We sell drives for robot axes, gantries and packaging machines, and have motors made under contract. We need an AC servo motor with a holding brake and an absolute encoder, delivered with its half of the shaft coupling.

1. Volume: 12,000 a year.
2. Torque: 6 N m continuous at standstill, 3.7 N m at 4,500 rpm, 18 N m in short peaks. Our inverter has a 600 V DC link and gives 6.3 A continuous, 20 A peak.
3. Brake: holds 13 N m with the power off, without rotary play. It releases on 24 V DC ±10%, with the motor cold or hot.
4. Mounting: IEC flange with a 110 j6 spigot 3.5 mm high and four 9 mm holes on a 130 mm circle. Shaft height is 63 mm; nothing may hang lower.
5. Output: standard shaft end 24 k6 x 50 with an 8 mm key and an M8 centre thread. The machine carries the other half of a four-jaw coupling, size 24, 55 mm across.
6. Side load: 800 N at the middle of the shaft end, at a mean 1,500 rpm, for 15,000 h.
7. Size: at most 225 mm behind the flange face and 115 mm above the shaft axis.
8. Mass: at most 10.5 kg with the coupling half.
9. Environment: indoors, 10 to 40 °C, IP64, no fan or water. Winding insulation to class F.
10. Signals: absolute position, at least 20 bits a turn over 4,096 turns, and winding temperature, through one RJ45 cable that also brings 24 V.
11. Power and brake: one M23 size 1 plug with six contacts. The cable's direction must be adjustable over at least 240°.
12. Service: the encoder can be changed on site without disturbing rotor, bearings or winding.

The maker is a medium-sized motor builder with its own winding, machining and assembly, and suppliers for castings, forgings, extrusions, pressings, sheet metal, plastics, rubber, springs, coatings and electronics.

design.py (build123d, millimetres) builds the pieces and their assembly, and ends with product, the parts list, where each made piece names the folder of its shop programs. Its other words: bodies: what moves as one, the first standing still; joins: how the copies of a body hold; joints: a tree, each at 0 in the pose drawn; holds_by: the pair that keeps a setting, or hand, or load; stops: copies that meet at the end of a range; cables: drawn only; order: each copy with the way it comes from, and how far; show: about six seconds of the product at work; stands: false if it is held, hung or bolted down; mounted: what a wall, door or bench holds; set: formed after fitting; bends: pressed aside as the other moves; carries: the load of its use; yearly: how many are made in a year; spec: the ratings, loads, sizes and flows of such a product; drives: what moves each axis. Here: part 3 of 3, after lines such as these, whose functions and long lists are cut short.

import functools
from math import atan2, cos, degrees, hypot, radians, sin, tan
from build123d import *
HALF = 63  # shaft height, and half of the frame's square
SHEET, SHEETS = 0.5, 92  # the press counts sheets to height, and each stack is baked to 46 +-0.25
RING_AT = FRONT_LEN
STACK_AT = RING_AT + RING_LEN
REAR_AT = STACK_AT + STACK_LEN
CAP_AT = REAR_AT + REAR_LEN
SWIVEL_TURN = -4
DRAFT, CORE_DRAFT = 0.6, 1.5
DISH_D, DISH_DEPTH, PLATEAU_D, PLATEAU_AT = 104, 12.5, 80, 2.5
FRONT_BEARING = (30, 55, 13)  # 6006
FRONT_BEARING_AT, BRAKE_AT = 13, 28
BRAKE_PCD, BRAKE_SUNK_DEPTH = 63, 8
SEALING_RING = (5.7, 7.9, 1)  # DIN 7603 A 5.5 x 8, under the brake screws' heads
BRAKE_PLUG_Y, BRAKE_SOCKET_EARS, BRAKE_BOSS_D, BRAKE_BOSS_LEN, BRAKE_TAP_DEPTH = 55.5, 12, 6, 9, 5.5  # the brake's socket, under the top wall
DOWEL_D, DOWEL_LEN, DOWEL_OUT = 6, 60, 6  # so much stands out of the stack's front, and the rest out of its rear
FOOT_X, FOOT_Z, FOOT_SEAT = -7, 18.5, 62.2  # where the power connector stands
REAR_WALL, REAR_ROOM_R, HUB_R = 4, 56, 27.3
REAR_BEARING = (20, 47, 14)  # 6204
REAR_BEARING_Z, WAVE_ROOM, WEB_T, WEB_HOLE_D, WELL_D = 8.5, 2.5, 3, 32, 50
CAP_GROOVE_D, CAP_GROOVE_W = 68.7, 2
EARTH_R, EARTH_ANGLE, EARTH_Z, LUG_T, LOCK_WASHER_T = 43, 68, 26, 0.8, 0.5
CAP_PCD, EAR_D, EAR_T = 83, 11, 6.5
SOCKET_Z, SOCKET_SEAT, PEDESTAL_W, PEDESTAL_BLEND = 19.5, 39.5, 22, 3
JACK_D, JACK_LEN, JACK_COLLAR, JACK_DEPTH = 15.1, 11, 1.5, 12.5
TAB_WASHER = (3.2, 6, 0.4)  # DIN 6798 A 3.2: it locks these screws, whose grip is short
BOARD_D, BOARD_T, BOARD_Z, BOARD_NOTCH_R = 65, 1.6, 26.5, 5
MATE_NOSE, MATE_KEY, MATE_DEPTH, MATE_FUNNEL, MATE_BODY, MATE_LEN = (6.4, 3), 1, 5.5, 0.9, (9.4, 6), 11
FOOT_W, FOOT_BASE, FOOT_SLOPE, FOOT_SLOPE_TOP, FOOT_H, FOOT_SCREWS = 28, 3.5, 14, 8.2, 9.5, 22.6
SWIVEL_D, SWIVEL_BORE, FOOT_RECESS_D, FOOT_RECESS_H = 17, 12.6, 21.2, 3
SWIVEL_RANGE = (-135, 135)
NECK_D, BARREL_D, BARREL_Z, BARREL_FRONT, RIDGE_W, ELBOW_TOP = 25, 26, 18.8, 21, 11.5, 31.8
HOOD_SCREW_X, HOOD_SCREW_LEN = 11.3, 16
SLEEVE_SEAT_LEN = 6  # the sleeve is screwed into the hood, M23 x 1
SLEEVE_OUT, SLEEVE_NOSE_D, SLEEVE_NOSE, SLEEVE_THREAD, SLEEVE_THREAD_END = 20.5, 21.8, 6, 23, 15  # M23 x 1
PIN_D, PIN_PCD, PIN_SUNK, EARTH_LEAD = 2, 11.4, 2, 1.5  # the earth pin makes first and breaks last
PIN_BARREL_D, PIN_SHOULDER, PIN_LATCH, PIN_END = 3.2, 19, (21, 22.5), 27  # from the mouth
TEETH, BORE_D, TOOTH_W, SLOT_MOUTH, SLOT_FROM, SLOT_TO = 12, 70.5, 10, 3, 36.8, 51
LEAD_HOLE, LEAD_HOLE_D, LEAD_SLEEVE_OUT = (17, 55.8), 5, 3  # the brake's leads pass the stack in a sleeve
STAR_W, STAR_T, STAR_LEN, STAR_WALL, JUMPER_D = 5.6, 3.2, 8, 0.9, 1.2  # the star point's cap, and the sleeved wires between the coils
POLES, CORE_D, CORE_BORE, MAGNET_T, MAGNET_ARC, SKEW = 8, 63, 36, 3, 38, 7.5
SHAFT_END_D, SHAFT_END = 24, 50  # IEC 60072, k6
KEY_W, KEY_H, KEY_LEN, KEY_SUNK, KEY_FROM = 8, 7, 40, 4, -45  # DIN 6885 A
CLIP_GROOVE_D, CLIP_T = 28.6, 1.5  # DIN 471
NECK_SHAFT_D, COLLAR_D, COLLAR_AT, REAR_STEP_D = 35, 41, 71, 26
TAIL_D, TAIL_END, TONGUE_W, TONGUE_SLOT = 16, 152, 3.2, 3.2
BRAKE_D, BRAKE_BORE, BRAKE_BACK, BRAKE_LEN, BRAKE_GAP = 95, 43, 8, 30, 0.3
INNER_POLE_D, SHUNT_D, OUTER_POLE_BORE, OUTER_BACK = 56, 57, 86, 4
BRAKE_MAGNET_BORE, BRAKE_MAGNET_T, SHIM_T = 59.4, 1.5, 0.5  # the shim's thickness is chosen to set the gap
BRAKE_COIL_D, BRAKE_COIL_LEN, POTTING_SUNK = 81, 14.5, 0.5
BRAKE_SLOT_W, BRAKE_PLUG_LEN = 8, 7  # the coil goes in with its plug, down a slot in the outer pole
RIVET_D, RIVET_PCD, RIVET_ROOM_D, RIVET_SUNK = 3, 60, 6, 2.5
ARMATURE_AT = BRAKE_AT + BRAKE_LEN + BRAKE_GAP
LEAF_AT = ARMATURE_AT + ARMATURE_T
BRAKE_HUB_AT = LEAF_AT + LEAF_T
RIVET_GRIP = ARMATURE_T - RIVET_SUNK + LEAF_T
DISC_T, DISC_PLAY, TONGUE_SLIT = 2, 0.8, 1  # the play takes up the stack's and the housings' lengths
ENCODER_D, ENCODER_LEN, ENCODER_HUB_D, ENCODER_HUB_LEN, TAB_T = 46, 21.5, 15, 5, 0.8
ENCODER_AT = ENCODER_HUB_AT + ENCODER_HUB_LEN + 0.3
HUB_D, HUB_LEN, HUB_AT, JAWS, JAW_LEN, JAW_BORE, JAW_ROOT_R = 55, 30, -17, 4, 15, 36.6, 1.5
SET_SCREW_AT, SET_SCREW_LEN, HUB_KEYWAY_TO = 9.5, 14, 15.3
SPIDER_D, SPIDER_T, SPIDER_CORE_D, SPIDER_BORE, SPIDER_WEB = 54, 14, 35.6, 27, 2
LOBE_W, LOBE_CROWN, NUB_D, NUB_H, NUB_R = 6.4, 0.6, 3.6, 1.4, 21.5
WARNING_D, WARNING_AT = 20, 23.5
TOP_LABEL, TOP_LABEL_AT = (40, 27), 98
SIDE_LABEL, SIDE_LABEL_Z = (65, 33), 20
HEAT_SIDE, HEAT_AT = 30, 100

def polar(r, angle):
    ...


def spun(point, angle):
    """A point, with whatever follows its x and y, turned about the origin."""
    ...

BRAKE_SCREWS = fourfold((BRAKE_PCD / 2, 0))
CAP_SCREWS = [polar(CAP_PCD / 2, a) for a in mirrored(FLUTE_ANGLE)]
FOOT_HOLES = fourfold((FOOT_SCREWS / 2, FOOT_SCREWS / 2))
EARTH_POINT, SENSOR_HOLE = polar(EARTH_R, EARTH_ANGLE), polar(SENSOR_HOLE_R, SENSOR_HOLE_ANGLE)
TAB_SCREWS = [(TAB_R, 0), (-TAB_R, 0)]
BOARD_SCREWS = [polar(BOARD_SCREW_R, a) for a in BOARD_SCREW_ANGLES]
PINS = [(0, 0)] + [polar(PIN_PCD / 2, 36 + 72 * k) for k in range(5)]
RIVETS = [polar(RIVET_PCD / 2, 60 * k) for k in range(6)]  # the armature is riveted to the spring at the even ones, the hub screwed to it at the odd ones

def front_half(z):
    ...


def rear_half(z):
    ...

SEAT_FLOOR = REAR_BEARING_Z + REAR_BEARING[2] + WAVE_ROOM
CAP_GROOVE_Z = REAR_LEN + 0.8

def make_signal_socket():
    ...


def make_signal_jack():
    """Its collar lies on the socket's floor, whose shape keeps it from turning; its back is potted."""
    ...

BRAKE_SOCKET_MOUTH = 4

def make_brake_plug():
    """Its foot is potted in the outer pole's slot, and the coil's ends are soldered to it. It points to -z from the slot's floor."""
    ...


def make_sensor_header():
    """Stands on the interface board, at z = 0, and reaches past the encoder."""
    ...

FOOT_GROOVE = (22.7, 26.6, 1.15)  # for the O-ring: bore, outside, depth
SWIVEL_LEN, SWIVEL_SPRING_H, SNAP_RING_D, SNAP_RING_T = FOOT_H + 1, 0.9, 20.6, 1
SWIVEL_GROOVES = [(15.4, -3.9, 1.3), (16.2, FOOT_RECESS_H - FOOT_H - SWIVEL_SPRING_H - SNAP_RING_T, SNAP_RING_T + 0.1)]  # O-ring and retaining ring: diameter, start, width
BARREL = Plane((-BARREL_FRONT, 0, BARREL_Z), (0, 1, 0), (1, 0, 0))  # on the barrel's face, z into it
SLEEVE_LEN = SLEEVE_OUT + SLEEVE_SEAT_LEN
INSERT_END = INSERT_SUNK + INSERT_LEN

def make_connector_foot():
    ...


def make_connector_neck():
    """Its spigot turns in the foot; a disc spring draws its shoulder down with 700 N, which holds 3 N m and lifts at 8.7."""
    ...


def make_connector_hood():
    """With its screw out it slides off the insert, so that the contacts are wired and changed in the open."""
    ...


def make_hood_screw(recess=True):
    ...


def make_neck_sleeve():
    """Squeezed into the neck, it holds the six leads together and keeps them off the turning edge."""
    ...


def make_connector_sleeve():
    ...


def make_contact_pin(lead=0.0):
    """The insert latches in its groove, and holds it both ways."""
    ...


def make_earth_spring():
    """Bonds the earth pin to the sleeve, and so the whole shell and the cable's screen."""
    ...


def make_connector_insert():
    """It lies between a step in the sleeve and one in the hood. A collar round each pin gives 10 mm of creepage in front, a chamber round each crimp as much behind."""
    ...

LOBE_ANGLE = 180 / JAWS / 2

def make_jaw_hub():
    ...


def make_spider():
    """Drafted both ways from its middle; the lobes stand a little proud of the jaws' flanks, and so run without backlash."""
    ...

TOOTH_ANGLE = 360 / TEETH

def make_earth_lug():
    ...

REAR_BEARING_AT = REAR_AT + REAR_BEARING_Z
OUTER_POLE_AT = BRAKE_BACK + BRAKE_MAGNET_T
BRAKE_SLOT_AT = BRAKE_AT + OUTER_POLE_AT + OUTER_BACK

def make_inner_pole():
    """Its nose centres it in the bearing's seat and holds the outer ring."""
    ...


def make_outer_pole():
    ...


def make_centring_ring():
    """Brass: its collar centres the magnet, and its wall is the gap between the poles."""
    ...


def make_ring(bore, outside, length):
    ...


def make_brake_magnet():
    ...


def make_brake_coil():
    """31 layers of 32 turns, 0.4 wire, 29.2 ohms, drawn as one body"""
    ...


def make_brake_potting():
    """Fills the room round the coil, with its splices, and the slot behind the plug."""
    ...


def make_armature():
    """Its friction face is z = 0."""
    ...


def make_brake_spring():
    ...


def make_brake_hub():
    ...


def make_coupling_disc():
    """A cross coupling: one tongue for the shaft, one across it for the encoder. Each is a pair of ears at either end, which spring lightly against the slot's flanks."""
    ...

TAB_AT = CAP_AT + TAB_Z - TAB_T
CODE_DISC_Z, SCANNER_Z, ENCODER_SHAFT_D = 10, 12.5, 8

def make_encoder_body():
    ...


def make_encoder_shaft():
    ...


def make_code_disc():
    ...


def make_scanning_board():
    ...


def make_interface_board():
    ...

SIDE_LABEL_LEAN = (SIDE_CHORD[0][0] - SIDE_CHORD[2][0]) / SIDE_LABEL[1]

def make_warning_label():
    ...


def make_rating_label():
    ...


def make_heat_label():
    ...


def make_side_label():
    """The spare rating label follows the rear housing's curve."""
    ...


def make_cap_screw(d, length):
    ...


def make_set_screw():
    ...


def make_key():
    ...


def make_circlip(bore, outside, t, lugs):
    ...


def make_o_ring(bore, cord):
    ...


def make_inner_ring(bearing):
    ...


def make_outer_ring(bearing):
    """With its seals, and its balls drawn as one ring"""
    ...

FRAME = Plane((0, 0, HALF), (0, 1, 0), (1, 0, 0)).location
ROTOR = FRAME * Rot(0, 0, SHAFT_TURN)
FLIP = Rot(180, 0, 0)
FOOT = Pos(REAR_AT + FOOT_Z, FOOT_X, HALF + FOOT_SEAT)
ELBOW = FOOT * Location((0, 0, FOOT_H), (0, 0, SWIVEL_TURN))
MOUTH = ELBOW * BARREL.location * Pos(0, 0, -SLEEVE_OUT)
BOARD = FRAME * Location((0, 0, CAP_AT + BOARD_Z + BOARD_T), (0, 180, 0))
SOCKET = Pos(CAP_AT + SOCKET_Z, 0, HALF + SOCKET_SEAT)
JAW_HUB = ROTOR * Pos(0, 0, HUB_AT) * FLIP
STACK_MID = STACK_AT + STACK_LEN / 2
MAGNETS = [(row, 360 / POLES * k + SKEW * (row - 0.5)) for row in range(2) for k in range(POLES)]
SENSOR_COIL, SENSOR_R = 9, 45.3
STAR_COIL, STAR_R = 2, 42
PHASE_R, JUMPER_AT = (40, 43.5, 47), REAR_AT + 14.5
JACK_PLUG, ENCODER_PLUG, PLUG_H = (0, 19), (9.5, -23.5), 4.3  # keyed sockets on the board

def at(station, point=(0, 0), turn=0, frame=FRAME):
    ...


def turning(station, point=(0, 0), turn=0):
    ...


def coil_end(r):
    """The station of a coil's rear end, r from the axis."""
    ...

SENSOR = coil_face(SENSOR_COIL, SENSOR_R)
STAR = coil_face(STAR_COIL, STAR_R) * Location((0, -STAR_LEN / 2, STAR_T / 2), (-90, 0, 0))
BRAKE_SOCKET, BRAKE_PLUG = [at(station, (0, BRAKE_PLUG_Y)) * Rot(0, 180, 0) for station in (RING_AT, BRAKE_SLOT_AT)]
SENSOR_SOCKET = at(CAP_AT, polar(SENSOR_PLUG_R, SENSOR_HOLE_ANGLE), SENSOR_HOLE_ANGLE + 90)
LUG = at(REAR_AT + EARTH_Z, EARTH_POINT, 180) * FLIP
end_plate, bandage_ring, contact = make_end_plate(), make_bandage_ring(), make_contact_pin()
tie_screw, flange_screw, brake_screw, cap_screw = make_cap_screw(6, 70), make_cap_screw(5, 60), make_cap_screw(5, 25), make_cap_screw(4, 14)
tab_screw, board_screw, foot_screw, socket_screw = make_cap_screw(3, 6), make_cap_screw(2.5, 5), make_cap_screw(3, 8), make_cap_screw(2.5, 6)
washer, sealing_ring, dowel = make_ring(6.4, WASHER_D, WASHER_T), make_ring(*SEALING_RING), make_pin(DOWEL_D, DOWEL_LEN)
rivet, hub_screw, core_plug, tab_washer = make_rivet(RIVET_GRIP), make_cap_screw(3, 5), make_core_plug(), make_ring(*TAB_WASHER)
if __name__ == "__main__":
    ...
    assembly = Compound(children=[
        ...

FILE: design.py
        at(FRONT_BEARING_AT) * make_outer_ring(FRONT_BEARING),  # Front bearing outer-1
        turning(FRONT_BEARING_AT - CLIP_T) * make_circlip(CLIP_GROOVE_D, 35.6, CLIP_T, True),  # Circlip-1
        turning(REAR_BEARING_AT) * make_inner_ring(REAR_BEARING),  # Rear bearing inner-1
        at(REAR_BEARING_AT) * make_outer_ring(REAR_BEARING),  # Rear bearing outer-1
        at(REAR_AT + SEAT_FLOOR - WAVE_ROOM) * make_ring(40, 46.5, WAVE_ROOM),  # Wave spring-1
        at(BRAKE_AT) * make_inner_pole(),  # Inner pole-1
        at(BRAKE_AT + BRAKE_BACK) * make_centring_ring(),  # Centring ring-1
        at(BRAKE_AT + BRAKE_BACK) * make_brake_magnet(),  # Brake magnet-1
        at(BRAKE_AT + OUTER_POLE_AT) * make_outer_pole(),  # Outer pole-1
        at(BRAKE_SLOT_AT) * make_brake_coil(),  # Brake coil-1
        BRAKE_PLUG * make_brake_plug(),  # Brake plug-1
        at(BRAKE_SLOT_AT) * make_brake_potting(),  # Brake potting-1
        *[at(PLATEAU_AT + BRAKE_SUNK_DEPTH, p) * FLIP * sealing_ring for p in BRAKE_SCREWS],  # Sealing ring
        *[at(PLATEAU_AT + BRAKE_SUNK_DEPTH - SEALING_RING[2], p) * FLIP * brake_screw for p in BRAKE_SCREWS],  # Brake screw
        turning(ARMATURE_AT) * make_armature(),  # Armature-1
        turning(LEAF_AT) * make_brake_spring(),  # Brake spring-1
        turning(BRAKE_HUB_AT) * make_brake_hub(),  # Brake hub-1
        turning(COLLAR_AT - SHIM_T) * make_ring(CORE_BORE + 0.2, 45, SHIM_T),  # Gap shim-1
        *[turning(BRAKE_HUB_AT, p) * rivet for p in RIVETS[::2]],  # Armature rivet
        *[turning(LEAF_AT, p) * FLIP * hub_screw for p in RIVETS[1::2]],  # Hub screw
        turning(TAIL_END + DISC_PLAY + DISC_T / 2) * make_coupling_disc(),  # Coupling disc-1
        at(ENCODER_AT) * make_encoder_body(),  # Encoder body-1
        at(ENCODER_AT + SCANNER_Z) * make_scanning_board(),  # Scanning board-1
        turning(ENCODER_AT) * make_encoder_shaft(),  # Encoder shaft-1
        turning(ENCODER_AT + CODE_DISC_Z) * make_code_disc(),  # Code disc-1
        *[at(TAB_AT, p) * FLIP * tab_washer for p in TAB_SCREWS],  # Encoder lock washer
        *[at(TAB_AT - TAB_WASHER[2], p) * FLIP * tab_screw for p in TAB_SCREWS],  # Encoder screw
        BOARD * make_interface_board(),  # Interface board-1
        SENSOR_SOCKET * Pos(0, 0, BOARD_Z) * make_sensor_header(),  # Sensor header-1
        *[at(CAP_AT + BOARD_Z, p) * FLIP * board_screw for p in BOARD_SCREWS],  # Board screw
        at(REAR_AT + CAP_GROOVE_Z + CAP_GROOVE_W / 2) * make_o_ring(68.5, 1.5),  # Encoder seal-1
        *[at(CAP_AT + EAR_T, p) * cap_screw for p in CAP_SCREWS],  # Module screw
        SOCKET * make_signal_socket(),  # Signal socket-1
        SOCKET * make_signal_jack(),  # Signal jack-1
        FOOT * make_connector_foot(),  # Connector foot-1

        FOOT * Pos(0, 0, FOOT_GROOVE[2] / 2) * make_o_ring(23, 1.5),  # Foot seal-1
        *[FOOT * Pos(x, y, FOOT_BASE) * foot_screw for x, y in FOOT_HOLES],  # Foot screw
        ELBOW * make_connector_neck(),  # Connector neck-1
        ELBOW * make_connector_hood(),  # Connector hood-1
        ELBOW * Pos(HOOD_SCREW_X, 0, ELBOW_TOP) * make_hood_screw(),  # Hood screw-1
        ELBOW * Pos(0, 0, SWIVEL_GROOVES[0][1] + SWIVEL_GROOVES[0][2] / 2) * make_o_ring(15.2, 1),  # Swivel seal-1
        ELBOW * Pos(0, 0, FOOT_RECESS_H - FOOT_H - SWIVEL_SPRING_H) * make_ring(SWIVEL_D + 0.2, FOOT_RECESS_D - 0.2, SWIVEL_SPRING_H),  # Swivel spring-1
        ELBOW * Pos(0, 0, SWIVEL_GROOVES[1][1]) * make_circlip(SWIVEL_GROOVES[1][0], SNAP_RING_D, SNAP_RING_T, False),  # Retaining ring-1
        ELBOW * make_neck_sleeve(),  # Neck sleeve-1
        MOUTH * make_connector_sleeve(),  # Connector sleeve-1
        MOUTH * make_connector_insert(),  # Connector insert-1
        *[at(0, p, frame=MOUTH) * contact for p in PINS[1:]],  # Contact pin
        MOUTH * make_contact_pin(EARTH_LEAD),  # Earth pin-1
        MOUTH * make_earth_spring(),  # Earth spring-1
        LUG * make_earth_lug(),  # Earth lug-1
        LUG * Pos(0, 0, LUG_T) * make_ring(4.3, 8, LOCK_WASHER_T),  # Lock washer-1
        LUG * Pos(0, 0, LUG_T + LOCK_WASHER_T) * make_cap_screw(4, 8),  # Earth screw-1
        ROTOR * Location((SHAFT_END_D / 2 - KEY_SUNK, 0, KEY_FROM + KEY_LEN / 2), (0, 90, 0)) * make_key(),  # Key-1
        JAW_HUB * make_jaw_hub(),  # Jaw hub-1
        JAW_HUB * Location((-SHAFT_END_D / 2 - SET_SCREW_LEN, 0, SET_SCREW_AT), (0, -90, 0)) * make_set_screw(),  # Set screw-1
        at(HUB_LEN + NUB_H + SPIDER_T / 2, turn=LOBE_ANGLE, frame=JAW_HUB) * make_spider(),  # Spider-1
        Location((WARNING_AT, 0, HALF + front_half(WARNING_AT)), (0, DRAFT, 0)) * make_warning_label(),  # Warning label-1
        Pos(TOP_LABEL_AT, 0, 2 * HALF) * make_rating_label(),  # Rating label-1
        Location((HEAT_AT, -HALF, HALF), (90, 0, 0)) * make_heat_label(),  # Heat label-1
        Plane((REAR_AT + SIDE_LABEL_Z, -rear_half(SIDE_LABEL_Z), HALF), (1, SIDE_LABEL_LEAN, 0), (SIDE_LABEL_LEAN, -1, 0)).location * make_side_label(),  # Side label-1
    ])


# ================================================================ wiring
def spot(place, x=0, y=0, z=0):
    return (place * Pos(x, y, z)).position


def way(place, x=0, y=0, z=0):
    return (spot(place, x, y, z) - spot(place)).normalized()


def inside(x, y, station, direction):
    """A point of a lead in the frame, and the way that it runs there."""
    return ["frame", spot(FRAME, x, y, station), way(FRAME, *direction)]


def round_at(r, angle, station=JUMPER_AT, sense=1):
    return inside(*polar(r, angle), station, (*polar(sense, angle + 90), 0))


def on_board(plug, x=0):
    """The end of a lead in one of the board's sockets."""
    return ["frame", spot(BOARD, plug[0] + x, plug[1], BOARD_T + PLUG_H), way(BOARD, 0, 0, -1)]


def on_coil(k, side, direction):
    """The start (side -1) or the finish (side 1) of coil k."""
    r = PHASE_R[k % 3]
    return inside(*spun((r, 2 * side), TOOTH_ANGLE * k), coil_end(r), (0, 0, direction))


def arc_from(k, to_angle):
    """From the finish of coil k up to the jumpers' level, and round to an angle."""
    r, start = PHASE_R[k % 3], TOOTH_ANGLE * k + 11
    steps = max(round((to_angle - start) / 20), 1)
    return [on_coil(k, 1, 1)] + [round_at(r, start + (to_angle - start) * n / steps) for n in range(steps + 1)]


def to_star(k):
    """From the finish of a phase's last coil into the star point's cap; the coil beside it goes straight in."""
    beside = TEETH + STAR_COIL - 1
    way_round = arc_from(k, TOOTH_ANGLE * beside + 5) if k < beside else [on_coil(k, 1, 1)]
    return way_round + [["frame", spot(STAR, (k % 3 - 1) * JUMPER_D, 0, z), way(STAR, 0, 0, 1)] for z in (0, STAR_LEN / 2)]


def from_pin(k, x, y):
    """From the crimp of pin k out of its chamber and down the elbow's neck, x and y off its axis, to the underside of the housing's wall."""
    chamber = [["connector", spot(MOUTH, *PINS[k], z), way(MOUTH, 0, 0, 1)] for z in (PIN_END, INSERT_END)]
    return [*chamber, ["connector", spot(ELBOW, x, y, 5), [0, 0, -1]], ["frame", spot(FOOT, x, y, -4), [0, 0, -1]]]


def lead(d, colour, through):
    return {"d": d, "finish": colour + " plastic", "through": through}


def brake_lead(pin, x, y, side):
    """From the connector through the stack, and behind the socket's boss into its back."""
    hole = (LEAD_HOLE[0] + side * 0.9, LEAD_HOLE[1])
    back = RING_AT + MATE_LEN - BRAKE_SOCKET_MOUTH
    return [*from_pin(pin, x, y), inside(4, 50.5, REAR_AT + FOOT_Z + x, (1, 0, 0)), inside(hole[0] - 1.5, 53.8, REAR_AT + 12.5, (0.4, 0.3, -1)),
            inside(*hole, REAR_AT + LEAD_SLEEVE_OUT, (0, 0, -1)), inside(*hole, STACK_AT - LEAD_SLEEVE_OUT, (0, 0, -1)),
            inside(LEAD_HOLE[0] / 2, BRAKE_PLUG_Y, back + 6 - side * 0.8, (-1, 0, -0.2)), inside(side * 1.5, BRAKE_PLUG_Y, back, (0, 0, -1))]


def brake_tail(side):
    """An end of the coil's wire, which lies in the potting."""
    end = BRAKE_SLOT_AT + BRAKE_PLUG_LEN
    return [inside(side * 1.5, BRAKE_COIL_D / 2 - 0.1, end + 4, (0, 1, 0)), inside(side * 1.5, OUTER_POLE_BORE / 2 + 2, end, (0, 0, -1))]


def sensor_lead(side):
    """From the winding through the nozzle into the back of its socket."""
    x, y = SENSOR_HOLE[0] + side * 0.55, SENSOR_HOLE[1]
    to_wall = [["frame", spot(SENSOR, side * 0.6, 4, 0.8), way(SENSOR, 0, 1, 0)], inside(12 + side * 0.6, -38, REAR_AT + 20, (0.2, 0.6, 1))]
    return [*to_wall, *[inside(x, y, z, (0, 0, 1)) for z in (CAP_AT - REAR_WALL - 1.5, CAP_AT)]]


def encoder_lead(side):
    """A loop behind the encoder, long enough to plug it before it is screwed in."""
    back, apart = ENCODER_AT + ENCODER_LEN, side * 0.55
    loop = [round_at(15 + apart, a, back + 3) for a in (345, 30, 90, 150, 195)]
    return [inside(5.5, -8 - apart, back + 1, (1, 0, 0.1)), *loop, inside(-12 - apart, -15, back + 3, (0.2, -1, 0)), on_board(ENCODER_PLUG, apart)]


# Rails, all from the drive in its cabinet:
#   motor, 600 V link, 6.3 A at stall and 19 A at peak: pins 2, 3 and 4, three 1 mm2 leads, four coils in series a phase, the star point
#   brake, 24 V 0.8 A, switched by the drive's safety relay: pins 5 and 6, two 0.5 mm2 leads through the stack to a socket, which the brake's plug enters as the rotor goes in
#   earth: pin 1, in the middle, by its spring to the connector's shell and by a lead to the lug in the rear housing; screws and dowels carry it on to all other metal
#   electronics, 24 V 0.15 A, fused on the board: the signal jack, the interface board, and from it 5 V and data to the encoder, and a header that enters the Pt1000's socket as the module goes on
# The stop functions and the motor's fuses are in the drive: it blocks the phases and drops the brake.
# The jack's eight cores are a flat cable. The encoder has two of three cores each: 5 V with the data pair, and 0 V with the clock pair.
CABLES = [
    lead(1.8, "black", [*from_pin(1, 3.2, 1.6), inside(-2.5, 45, REAR_AT + 18.5, (0.5, -1, -0.5)), on_coil(3, -1, -1)]),
    lead(1.8, "brown", [*from_pin(3, 0, -3.4), inside(-16, 45, REAR_AT + 17, (-0.8, -1, -0.3)), on_coil(4, -1, -1)]),
    lead(1.8, "grey", [*from_pin(2, 3.2, -1.4), inside(4, 48.5, REAR_AT + 20.5, (1, -0.25, 0)), inside(18, 43.5, REAR_AT + 19.5, (1, -0.4, -0.25)), on_coil(2, -1, -1)]),
    lead(1.8, "green", [*from_pin(0, 1.2, 3.3), inside(-0.5, 46.5, REAR_AT + 23, (0.7, -0.7, 0.5)), ["frame", spot(LUG, 11, 0, 1.9), way(LUG, -1, 0, 0)]]),
    lead(1.4, "red", brake_lead(4, -3.4, -1.2, 1)),
    lead(1.4, "blue", brake_lead(5, -1.6, 3.3, -1)),
    lead(0.6, "red", brake_tail(1)),
    lead(0.6, "blue", brake_tail(-1)),
    *[lead(JUMPER_D, "yellow", [*arc_from(k, TOOTH_ANGLE * (k + 3) - 11), on_coil(k + 3, -1, -1)]) for k in range(2, 11)],
    *[lead(JUMPER_D, "yellow", to_star(k)) for k in range(TEETH - 1, TEETH + 2)],
    lead(0.9, "white", sensor_lead(1)),
    lead(0.9, "white", sensor_lead(-1)),
    lead(1, "red", encoder_lead(1)),
    lead(1, "blue", encoder_lead(-1)),
    lead(1, "grey", [["frame", spot(SOCKET, 0, 0, -JACK_LEN), [0, 0, -1]], inside(0, 21.5, CAP_AT + SOCKET_Z - 1, (0, -1, 0)), on_board(JACK_PLUG)]),
]


# ================================================================ the product
def copies(name, count, first=1):
    return [f"{name}-{k}" for k in range(first, count + 1)]


def put(names, side=None, travel=0, **more):
    step = {"put": [names] if isinstance(names, str) else names, **more}
    return step if side is None else {**step, "from": side, "travel": travel}


def made(folder, material, finish, **more):
    return {"folder": folder, "material": material, "finish": finish, **more}


def bought(name, material, finish, **more):
    return {"bought": name, "material": material, "finish": finish, **more}


def m23(male, start, end):
    return {"male": male, "d": SLEEVE_THREAD, "pitch": 1, "from": start, "to": end}


FRONT, REAR, ABOVE, BELOW, NEAR = [-1, 0, 0], [1, 0, 0], [0, 0, 1], [0, 0, -1], [0, -1, 0]
PAINT, RED = "#454c50 paint", "#d8281e plastic"  # anthracite, RAL 7016
ENCODER = "absolute optical encoder, 24 bit and 4096 turns, 5 V 0.5 W, 115 C, with its own bearings"
RECEPTACLE = "M23 angled power receptacle, size 1, five keyed pins and a leading earth, 630 V 28 A, IP67, 130 C, swivel with a friction brake of 3 N m"
STATOR_SHEETS, ROTOR_SHEETS, MAGNET_TILES = copies("Stator sheet", SHEETS), copies("Rotor sheet", SHEETS), copies("Magnet", 2 * POLES)
COILS, LINERS, WEDGES, CONTACTS = copies("Coil", TEETH), copies("Slot liner", TEETH), copies("Slot wedge", TEETH), copies("Contact pin", len(PINS) - 1)
PACKS = ROTOR_SHEETS[:SHEETS // 2], ROTOR_SHEETS[SHEETS // 2:]
ELBOW_PARTS = ["Connector neck-1", "Connector hood-1", "Hood screw-1", "Connector sleeve-1", "Connector insert-1", *CONTACTS, "Earth pin-1", "Earth spring-1", "Swivel seal-1", "Swivel spring-1", "Retaining ring-1"]

# Every screw goes in with a locking adhesive, and the faces between the housings, the core plugs and the socket's knurled neck take a sealant; neither is drawn
product = {
    "name": "AC servo motor, shaft height 63, 6 Nm, with holding brake and absolute encoder",
    "yearly": 12000,
    "pieces": {
        "Front housing": made("front_housing", "aluminium A380", PAINT, inside="aluminium"),  # the flange's whole face is masked and stays bare
        "Intermediate ring": made("intermediate_ring", "aluminium A380", PAINT),
        "Rear housing": made("rear_housing", "aluminium A380", PAINT),
        "Encoder housing": made("encoder_housing", "aluminium A380", PAINT),
        "Stator sheet": made("stator_sheet", "electrical steel M400-50A", "steel"),
        "End insulator": made("end_insulator", "PPS-GF40", "black plastic"),
        "Slot liner": made("slot_liner", "PET", "white plastic", flexible=True),  # a class F laminate on PET film
        "Slot wedge": made("slot_wedge", "PPS-GF40", "black plastic"),
        "Shaft": made("shaft", "steel C45", "steel"),
        "Rotor sheet": made("rotor_sheet", "electrical steel M400-50A", "steel"),
        "End plate": made("end_plate", "aluminium 6061-T6", "aluminium"),
        "Bandage ring": made("bandage_ring", "aluminium 6061-T6", "aluminium"),
        "Inner pole": made("inner_pole", "sintered steel", "steel"),  # poles and armature are of plain iron powder
        "Outer pole": made("outer_pole", "sintered steel", "steel"),
        "Centring ring": made("centring_ring", "brass C360", "brass"),
        "Armature": made("armature", "sintered steel", "steel"),
        "Brake spring": made("brake_spring", "spring steel", "blackened steel", flexible=True),
        "Brake hub": made("brake_hub", "sintered steel", "steel"),
        "Coupling disc": made("coupling_disc", "PPSU", "black plastic"),
        "Interface board": made("interface_board", "FR4", "green plastic"),
        "Signal socket": made("signal_socket", "zinc", "nickel"),
        "Jaw hub": made("jaw_hub", "aluminium 6061-T6", "aluminium"),
        "Spider": made("spider", "TPU", RED),
        "Warning label": made("warning_label", "PET", "#f03c1e plastic"),
        "Rating label": made("rating_label", "PET", "#d2dcdc plastic"),
        "Heat label": made("heat_label", "PET", "#f5b02d plastic"),
        "Side label": made("side_label", "PET", "#dcd7d2 plastic"),
        "Connector foot": bought(RECEPTACLE, "zinc", PAINT, grams=21),
        "Connector neck": bought(RECEPTACLE, "zinc", PAINT, grams=48),
        "Connector hood": bought(RECEPTACLE, "zinc", PAINT, grams=45, threads=[m23(False, *[spot(BARREL.location, z=z) for z in (0, SLEEVE_SEAT_LEN)])]),
        "Hood screw": bought(RECEPTACLE, "steel", PAINT, grams=1),
        "Connector sleeve": bought(RECEPTACLE, "brass", "nickel", grams=24, threads=[m23(True, [0, 0, SLEEVE_OUT], [0, 0, SLEEVE_LEN])]),
        "Connector insert": bought(RECEPTACLE, "PA6-GF30 V0", "#b5321e plastic", grams=6),
        "Contact pin": bought(RECEPTACLE, "brass", "gold", grams=0.9),
        "Earth pin": bought(RECEPTACLE, "brass", "gold", grams=1),
        "Earth spring": bought(RECEPTACLE, "phosphor bronze", "nickel", grams=0.2),
        "Swivel spring": bought(RECEPTACLE, "spring steel", "steel", grams=0.7),
        "Retaining ring": bought(RECEPTACLE, "spring steel", "steel", grams=1),
        "Swivel seal": bought(RECEPTACLE, "rubber FKM", "black rubber", grams=0.1),
        "Coil": bought("enamelled copper wire 0.9 mm, class F, 44 turns", "copper", "copper", grams=36),
        "Magnet": bought("NdFeB arc magnet N38UH, 3 x 22 x 23", "steel", "nickel", grams=11.3),
        "Bandage": bought("glass tape with epoxy, 0.25 mm", "glass", "#c8be8c plastic", grams=6),
        "Brake magnet": bought("NdFeB ring magnet N38SH, 59.4 x 94 x 1.5, magnetised along its axis", "steel", "nickel", grams=47),
        "Brake coil": bought("self-bonding copper wire 0.4 mm, 992 turns, taped, 24 V 19 W", "copper", "copper", grams=239),
        "Stack coat": bought("impregnating resin under anthracite paint, dipped and cured", "resin", PAINT, grams=9),
        "Brake potting": bought("epoxy potting resin, class F", "resin", "black plastic", grams=18),
        "Lead sleeve": bought("insulating sleeve 4 x 0.5, silicone on glass braid", "silicone", "white plastic", grams=0.5),
        "Sensor socket": bought("keyed two-pole blind-mate socket with a nozzle and crimp contacts, 150 C", "PPS-GF40", "white plastic", grams=1),
        "Sensor header": bought("keyed two-pole blind-mate header, 21 high, 2 mm pitch, 150 C", "PPS-GF40", "white plastic", grams=1.2),
        "Neck sleeve": bought("silicone tube 10 x 1.5, 15 long", "silicone", "white plastic", grams=0.9),
        "Brake plug": bought("keyed two-pole blind-mate plug with solder tags, 3 A, 150 C", "PPS-GF40", "white plastic", grams=1.7),
        "Brake socket": bought("keyed two-pole blind-mate socket with crimp contacts, 3 A, 150 C", "PPS-GF40", "white plastic", grams=1.2),
        "Signal jack": bought("shielded RJ45 jack with two contacts for 24 V, 125 C, potted, with its lead and plug", "PA6", "nickel", grams=4),
        "Temperature sensor": bought("Pt1000 winding sensor in a sleeve", "silicone", "white plastic", grams=0.3),
        "Star point": bought("insulated crimp cap for three 0.9 mm wires", "copper", "blue plastic", grams=0.6),
        "Earth lug": bought("ring cable lug DIN 46234 4-1", "copper", "tin", grams=0.8),
        "Encoder body": bought(ENCODER, "aluminium", "aluminium", grams=70),
        "Scanning board": bought(ENCODER, "FR4", "green plastic", grams=9),
        "Encoder shaft": bought(ENCODER, "steel", "steel", grams=13),
        "Code disc": bought(ENCODER, "glass", "clear", grams=3),
        "Front bearing inner": bought("ball bearing 6006-2RS, 30 x 55 x 13", "steel", "steel", grams=40),
        "Front bearing outer": bought("ball bearing 6006-2RS, 30 x 55 x 13", "steel", "steel", grams=76),
        "Rear bearing inner": bought("ball bearing 6204-2RS, 20 x 47 x 14", "steel", "steel", grams=34),
        "Rear bearing outer": bought("ball bearing 6204-2RS, 20 x 47 x 14", "steel", "steel", grams=72),
        "Wave spring": bought("wave spring 40 x 46.5, three turns, free 6.5, 180 N at 2.5", "spring steel", "blackened steel", grams=4),  # springs are drawn as plain rings of their fitted height
        "Circlip": bought("circlip DIN 471 30 x 1.5", "spring steel", "blackened steel", flexible=True),
        "Key": bought("parallel key DIN 6885 A 8 x 7 x 40", "steel", "steel"),
        "Dowel": {"bought": f"ISO2338 {DOWEL_D}x{DOWEL_LEN}"},
        "Core plug": bought("core plug DIN 443 8", "steel", "zinc steel"),
        "Gap shim": bought("shim ring DIN 988 36 x 45 x 0.5", "steel", "steel"),
        "Sealing ring": bought("sealing ring DIN 7603 A 5.5 x 8", "copper", "copper"),
        "Lock washer": bought("serrated lock washer DIN 6798 A 4.3", "spring steel", "zinc steel"),  # drawn flat
        "Encoder lock washer": bought("serrated lock washer DIN 6798 A 3.2", "spring steel", "zinc steel"),  # drawn flat
        "Tie washer": bought("washer DIN 433 6.4", "steel", PAINT),
        "Tie screw": {"bought": "ISO4762 M6x70", "finish": PAINT},
        "Flange screw": {"bought": "ISO4762 M5x60"},
        "Brake screw": {"bought": "ISO4762 M5x25"},
        "Module screw": {"bought": "ISO4762 M4x14", "finish": PAINT},
        "Earth screw": {"bought": "ISO4762 M4x8"},
        "Encoder screw": {"bought": "ISO4762 M3x6"},
        "Board screw": {"bought": "ISO4762 M2.5x5"},
        "Socket screw": {"bought": "ISO4762 M2.5x6"},
        "Sensor screw": {"bought": "ISO4762 M2.5x6"},
        "Foot screw": {"bought": "ISO4762 M3x8", "finish": PAINT},
        "Set screw": {"bought": f"ISO4026 M5x{SET_SCREW_LEN}", "finish": "blackened steel"},
        "Armature rivet": {"bought": f"RIVET {RIVET_D}x{RIVET_GRIP:g}", "set": True},
        "Hub screw": {"bought": "ISO4762 M3x5"},
        "Encoder seal": bought("ORING 68.5x1.5", "rubber FKM", "black rubber"),
        "Foot seal": bought("ORING 23x1.5", "rubber FKM", "black rubber"),
    },
    "bodies": {
        "frame": ["Rear housing-1"],
        "rotor": ["Shaft-1", *ROTOR_SHEETS, *MAGNET_TILES, "End plate-1", "End plate-2", "Bandage-1", "Bandage ring-1", "Bandage ring-2", "Front bearing inner-1", "Rear bearing inner-1", "Circlip-1",
                  "Brake hub-1", "Gap shim-1", *copies("Hub screw", 3), "Coupling disc-1", "Encoder shaft-1", "Code disc-1", "Key-1", "Jaw hub-1", "Set screw-1", "Spider-1"],
        "armature": ["Armature-1", "Brake spring-1", *copies("Armature rivet", 3)],
        "connector": [*ELBOW_PARTS, "Neck sleeve-1"],
    },
    "joins": [
        *[[a, b, "glue"] for stack in (STATOR_SHEETS, *PACKS) for a, b in zip(stack, stack[1:])],  # a film of epoxy, cured as each stack is baked
        *[[name, "End insulator-1", "tie"] for name in COILS],
        *[[name, "End insulator-2", "tie"] for name in COILS],
        *[[liner, coil, "glue"] for liner, coil in zip(LINERS, COILS)],  # the resin bonds all of the winding; one neighbour each is named
        *[[wedge, liner, "glue"] for wedge, liner in zip(WEDGES, LINERS)],
        ["Temperature sensor-1", COILS[SENSOR_COIL], "glue"],
        ["Star point-1", COILS[STAR_COIL], "glue"],
        ["Lead sleeve-1", STATOR_SHEETS[SHEETS // 2], "press"],
        ["Sensor header-1", "Interface board-1", "solder"],
        *[[name, seat, "press"] for name in copies("Dowel", 2) for seat in ("Rear housing-1", STATOR_SHEETS[SHEETS // 2])],
        *[[name, "Shaft-1", "press"] for name in (*ROTOR_SHEETS, "End plate-1", "End plate-2", "Brake hub-1", "Front bearing inner-1", "Rear bearing inner-1")],
        *[[name, "Bandage-1", "glue"] for name in MAGNET_TILES],  # they are glued to the core's sheets as well, between the ribs that drive them
        *[[f"Bandage ring-{k}", f"End plate-{k}", "press"] for k in (1, 2)],
        *[[name, "Brake spring-1", "stake"] for name in copies("Armature rivet", 3)],
        ["Centring ring-1", "Inner pole-1", "press"],
        ["Outer pole-1", "Centring ring-1", "press"],
        ["Brake magnet-1", "Inner pole-1", "glue"],
        ["Brake magnet-1", "Outer pole-1", "glue"],
        ["Brake potting-1", "Brake plug-1", "glue"],
        ["Brake potting-1", "Outer pole-1", "glue"],
        ["Brake potting-1", "Brake coil-1", "glue"],
        *[[name, "Front housing-1", "press"] for name in copies("Core plug", 4)],
        ["Signal socket-1", "Encoder housing-1", "press"],
        ["Signal jack-1", "Signal socket-1", "glue"],
        ["Neck sleeve-1", "Connector neck-1", "press"],
        ["Spider-1", "Jaw hub-1", "press"],
        ["Warning label-1", "Front housing-1", "glue"],
        ["Stack coat-1", STATOR_SHEETS[SHEETS // 2], "glue"],
        ["Rating label-1", "Stack coat-1", "glue"],
        ["Heat label-1", "Stack coat-1", "glue"],
        ["Side label-1", "Rear housing-1", "glue"],
    ],
    "joints": [
        {"name": "shaft", "type": "hinge", "on": "frame", "moves": "rotor", "at": [STACK_MID, 0, HALF], "axis": REAR},
        {"name": "brake", "type": "slide", "on": "rotor", "moves": "armature", "at": [LEAF_AT, 0, HALF], "axis": FRONT, "range": [0, BRAKE_GAP]},
        {"name": "swivel", "type": "hinge", "on": "frame", "moves": "connector", "at": spot(ELBOW), "axis": ABOVE, "range": [a - SWIVEL_TURN for a in SWIVEL_RANGE],
         "holds_by": ["Connector neck-1", "Connector foot-1"]},
    ],
    "stops": [
        {"joint": "brake", "at": BRAKE_GAP, "between": ["Armature-1", "Outer pole-1"]},
        *[{"joint": "swivel", "at": a - SWIVEL_TURN, "between": ["Connector neck-1", "Connector foot-1"]} for a in SWIVEL_RANGE],
    ],
    # The spring is fast to both bodies: these screws clamp it to the hub, and it bends between them and the rivets
    "bends": [["Brake spring-1", name] for name in copies("Hub screw", 3)],
    "drives": [
        {"joint": "shaft", "by": ["Coil-1", "Magnet-1"], "rated": 3.7, "peak": 18, "speed": 4500 * 6, "brake": True},
    ],
    "cables": CABLES,
    "order": [
        put("Rear housing-1"),
        put("Earth lug-1", FRONT, 40),
        put("Lock washer-1", FRONT, 40),
        put("Earth screw-1", FRONT, 45),
        put("Wave spring-1", FRONT, 35),
        {"group": "stator", "steps": [
            put(STATOR_SHEETS[0]),
            *[put(name, REAR, 5) for name in STATOR_SHEETS[1:]],
            put(copies("Dowel", 2), FRONT, 60),
            put("End insulator-1", FRONT, 10),
            put("End insulator-2", REAR, 10),
            put(LINERS, FRONT, 65),
            put(COILS, in_place="wound"),
            put(WEDGES, FRONT, 70),
            put("Lead sleeve-1", REAR, 55),
            put("Temperature sensor-1", REAR, 10),
            put("Star point-1", REAR, 10),
            put("Stack coat-1", in_place="poured")]},
        put("@stator", FRONT, 75),
        put("Intermediate ring-1", FRONT, 25),
        put(copies("Tie washer", 4), FRONT, 20),
        put(copies("Tie screw", 4), FRONT, 85),
        put("Brake socket-1", FRONT, 15),
        put(copies("Socket screw", 2), FRONT, 15),
        put("Sensor socket-1", REAR, 15),
        put("Sensor screw-1", REAR, 15),
        # The crimped leads come up through the neck and latch in the insert while the hood is off; then the hood slides on and is screwed down.
        {"group": "receptacle", "steps": [put(["Connector foot-1", *ELBOW_PARTS]), put("Neck sleeve-1", BELOW, 20), put("Foot seal-1", BELOW, 10)]},
        put("@receptacle", ABOVE, 15),
        # The elbow is swivelled aside, so that a straight driver reaches the two screws under it
        *[put(name, path=[[0, 0, 9], [0, 2 * y, 0]]) for name, (_, y) in zip(copies("Foot screw", 4), FOOT_HOLES)],
        {"group": "rotor", "steps": [
            put("Shaft-1"),
            put("End plate-1", REAR, 85),
            *[{"group": f"pack {k}", "steps": [put(pack[0]), *[put(name, side, 5) for name in pack[1:]]]} for k, (pack, side) in enumerate(zip(PACKS, (REAR, FRONT)), 1)],
            put("@pack 1", REAR, 80),
            put("@pack 2", REAR, 60),
            put("End plate-2", REAR, 35),
            *[put(name, way(ROTOR, *polar(1, a)), 10) for name, (_, a) in zip(MAGNET_TILES, MAGNETS)],
            put("Bandage-1", in_place="wound"),
            put("Bandage ring-1", FRONT, 130),
            put("Bandage ring-2", REAR, 30),
            {"group": "armature", "steps": [put("Armature-1"), put("Brake spring-1", REAR, 10), put(copies("Armature rivet", 3), REAR, 10), put("Brake hub-1", REAR, 15), put(copies("Hub screw", 3), FRONT, 15)]},
            put("Gap shim-1", FRONT, 125),
            put("@armature", FRONT, 125),
            # Once potted, the two pole faces are skimmed level
            {"group": "brake", "steps": [put("Inner pole-1"), put("Centring ring-1", REAR, 25), put("Brake magnet-1", REAR, 25), put("Outer pole-1", REAR, 25), put("Brake coil-1", REAR, 20),
                                         put("Brake plug-1", REAR, 20), put("Brake potting-1", in_place="poured")]},
            put("@brake", FRONT, 115),
            put(["Front bearing inner-1", "Front bearing outer-1"], FRONT, 80),
            put("Circlip-1", FRONT, 70),
            put(["Rear bearing inner-1", "Rear bearing outer-1"], REAR, 25),
            {"group": "flange", "steps": [put("Front housing-1"), put(copies("Core plug", 4), REAR, 10)]},
            put("@flange", FRONT, 115),
            put(copies("Sealing ring", 4), FRONT, 20),
            put(copies("Brake screw", 4), FRONT, 45)]},
        put("@rotor", FRONT, 100),
        put(copies("Flange screw", 4), FRONT, 75),
        put("Encoder seal-1", REAR, 10),
        put("Coupling disc-1", REAR, 25),
        {"group": "encoder", "steps": [
            put("Encoder housing-1"),
            put("Signal socket-1", ABOVE, 10),
            put("Signal jack-1", ABOVE, 30),
            {"group": "board", "steps": [put("Interface board-1"), put("Sensor header-1", FRONT, 10)]},
            put("@board", FRONT, 35),
            put(copies("Board screw", 3), FRONT, 35),
            put(["Encoder body-1", "Scanning board-1", "Encoder shaft-1", "Code disc-1"], FRONT, 25),
            put(copies("Encoder lock washer", 2), FRONT, 20),
            put(copies("Encoder screw", 2), FRONT, 30)]},  # tightened while a mandrel centres the encoder's hub in the housing's turned bore
        put("@encoder", REAR, 25),
        put(copies("Module screw", 4), REAR, 45),
        put("Key-1", way(ROTOR, 1), 15),
        put("Jaw hub-1", FRONT, 40),
        put("Set screw-1", way(ROTOR, -1), 20),
        put("Spider-1", FRONT, 20),
        put(["Warning label-1", "Rating label-1"], ABOVE, 5),
        put(["Heat label-1", "Side label-1"], NEAR, 5),
    ],
    "show": [
        {"move": {"swivel": 136}, "seconds": 0.9},
        {"move": {"swivel": 0}, "seconds": 0.7},
        {"move": {"shaft": 90}, "seconds": 0.6},
        {"move": {"shaft": -90}, "seconds": 0.8},
        {"move": {"shaft": 1080}, "seconds": 2.6},
        {"move": {"brake": BRAKE_GAP}, "seconds": 0.4},
    ],
    "stands": False,  # in use it is bolted on by its flange
    "mounted": ["Front housing-1"],
    "carries": [{"on": ["Jaw hub-1"], "newtons": 800}],
    "spec": {
        "grams": 9200,
        "volts": 400,  # from the drive
        "ip": 64,
        "mates": [["Front housing-1", "PCD 130"], ["Shaft-1", "M8"], ["Connector sleeve-1", "M23x1"]],
        "loads": [{"joint": "shaft", "newton_metres": 18}],
    },
}
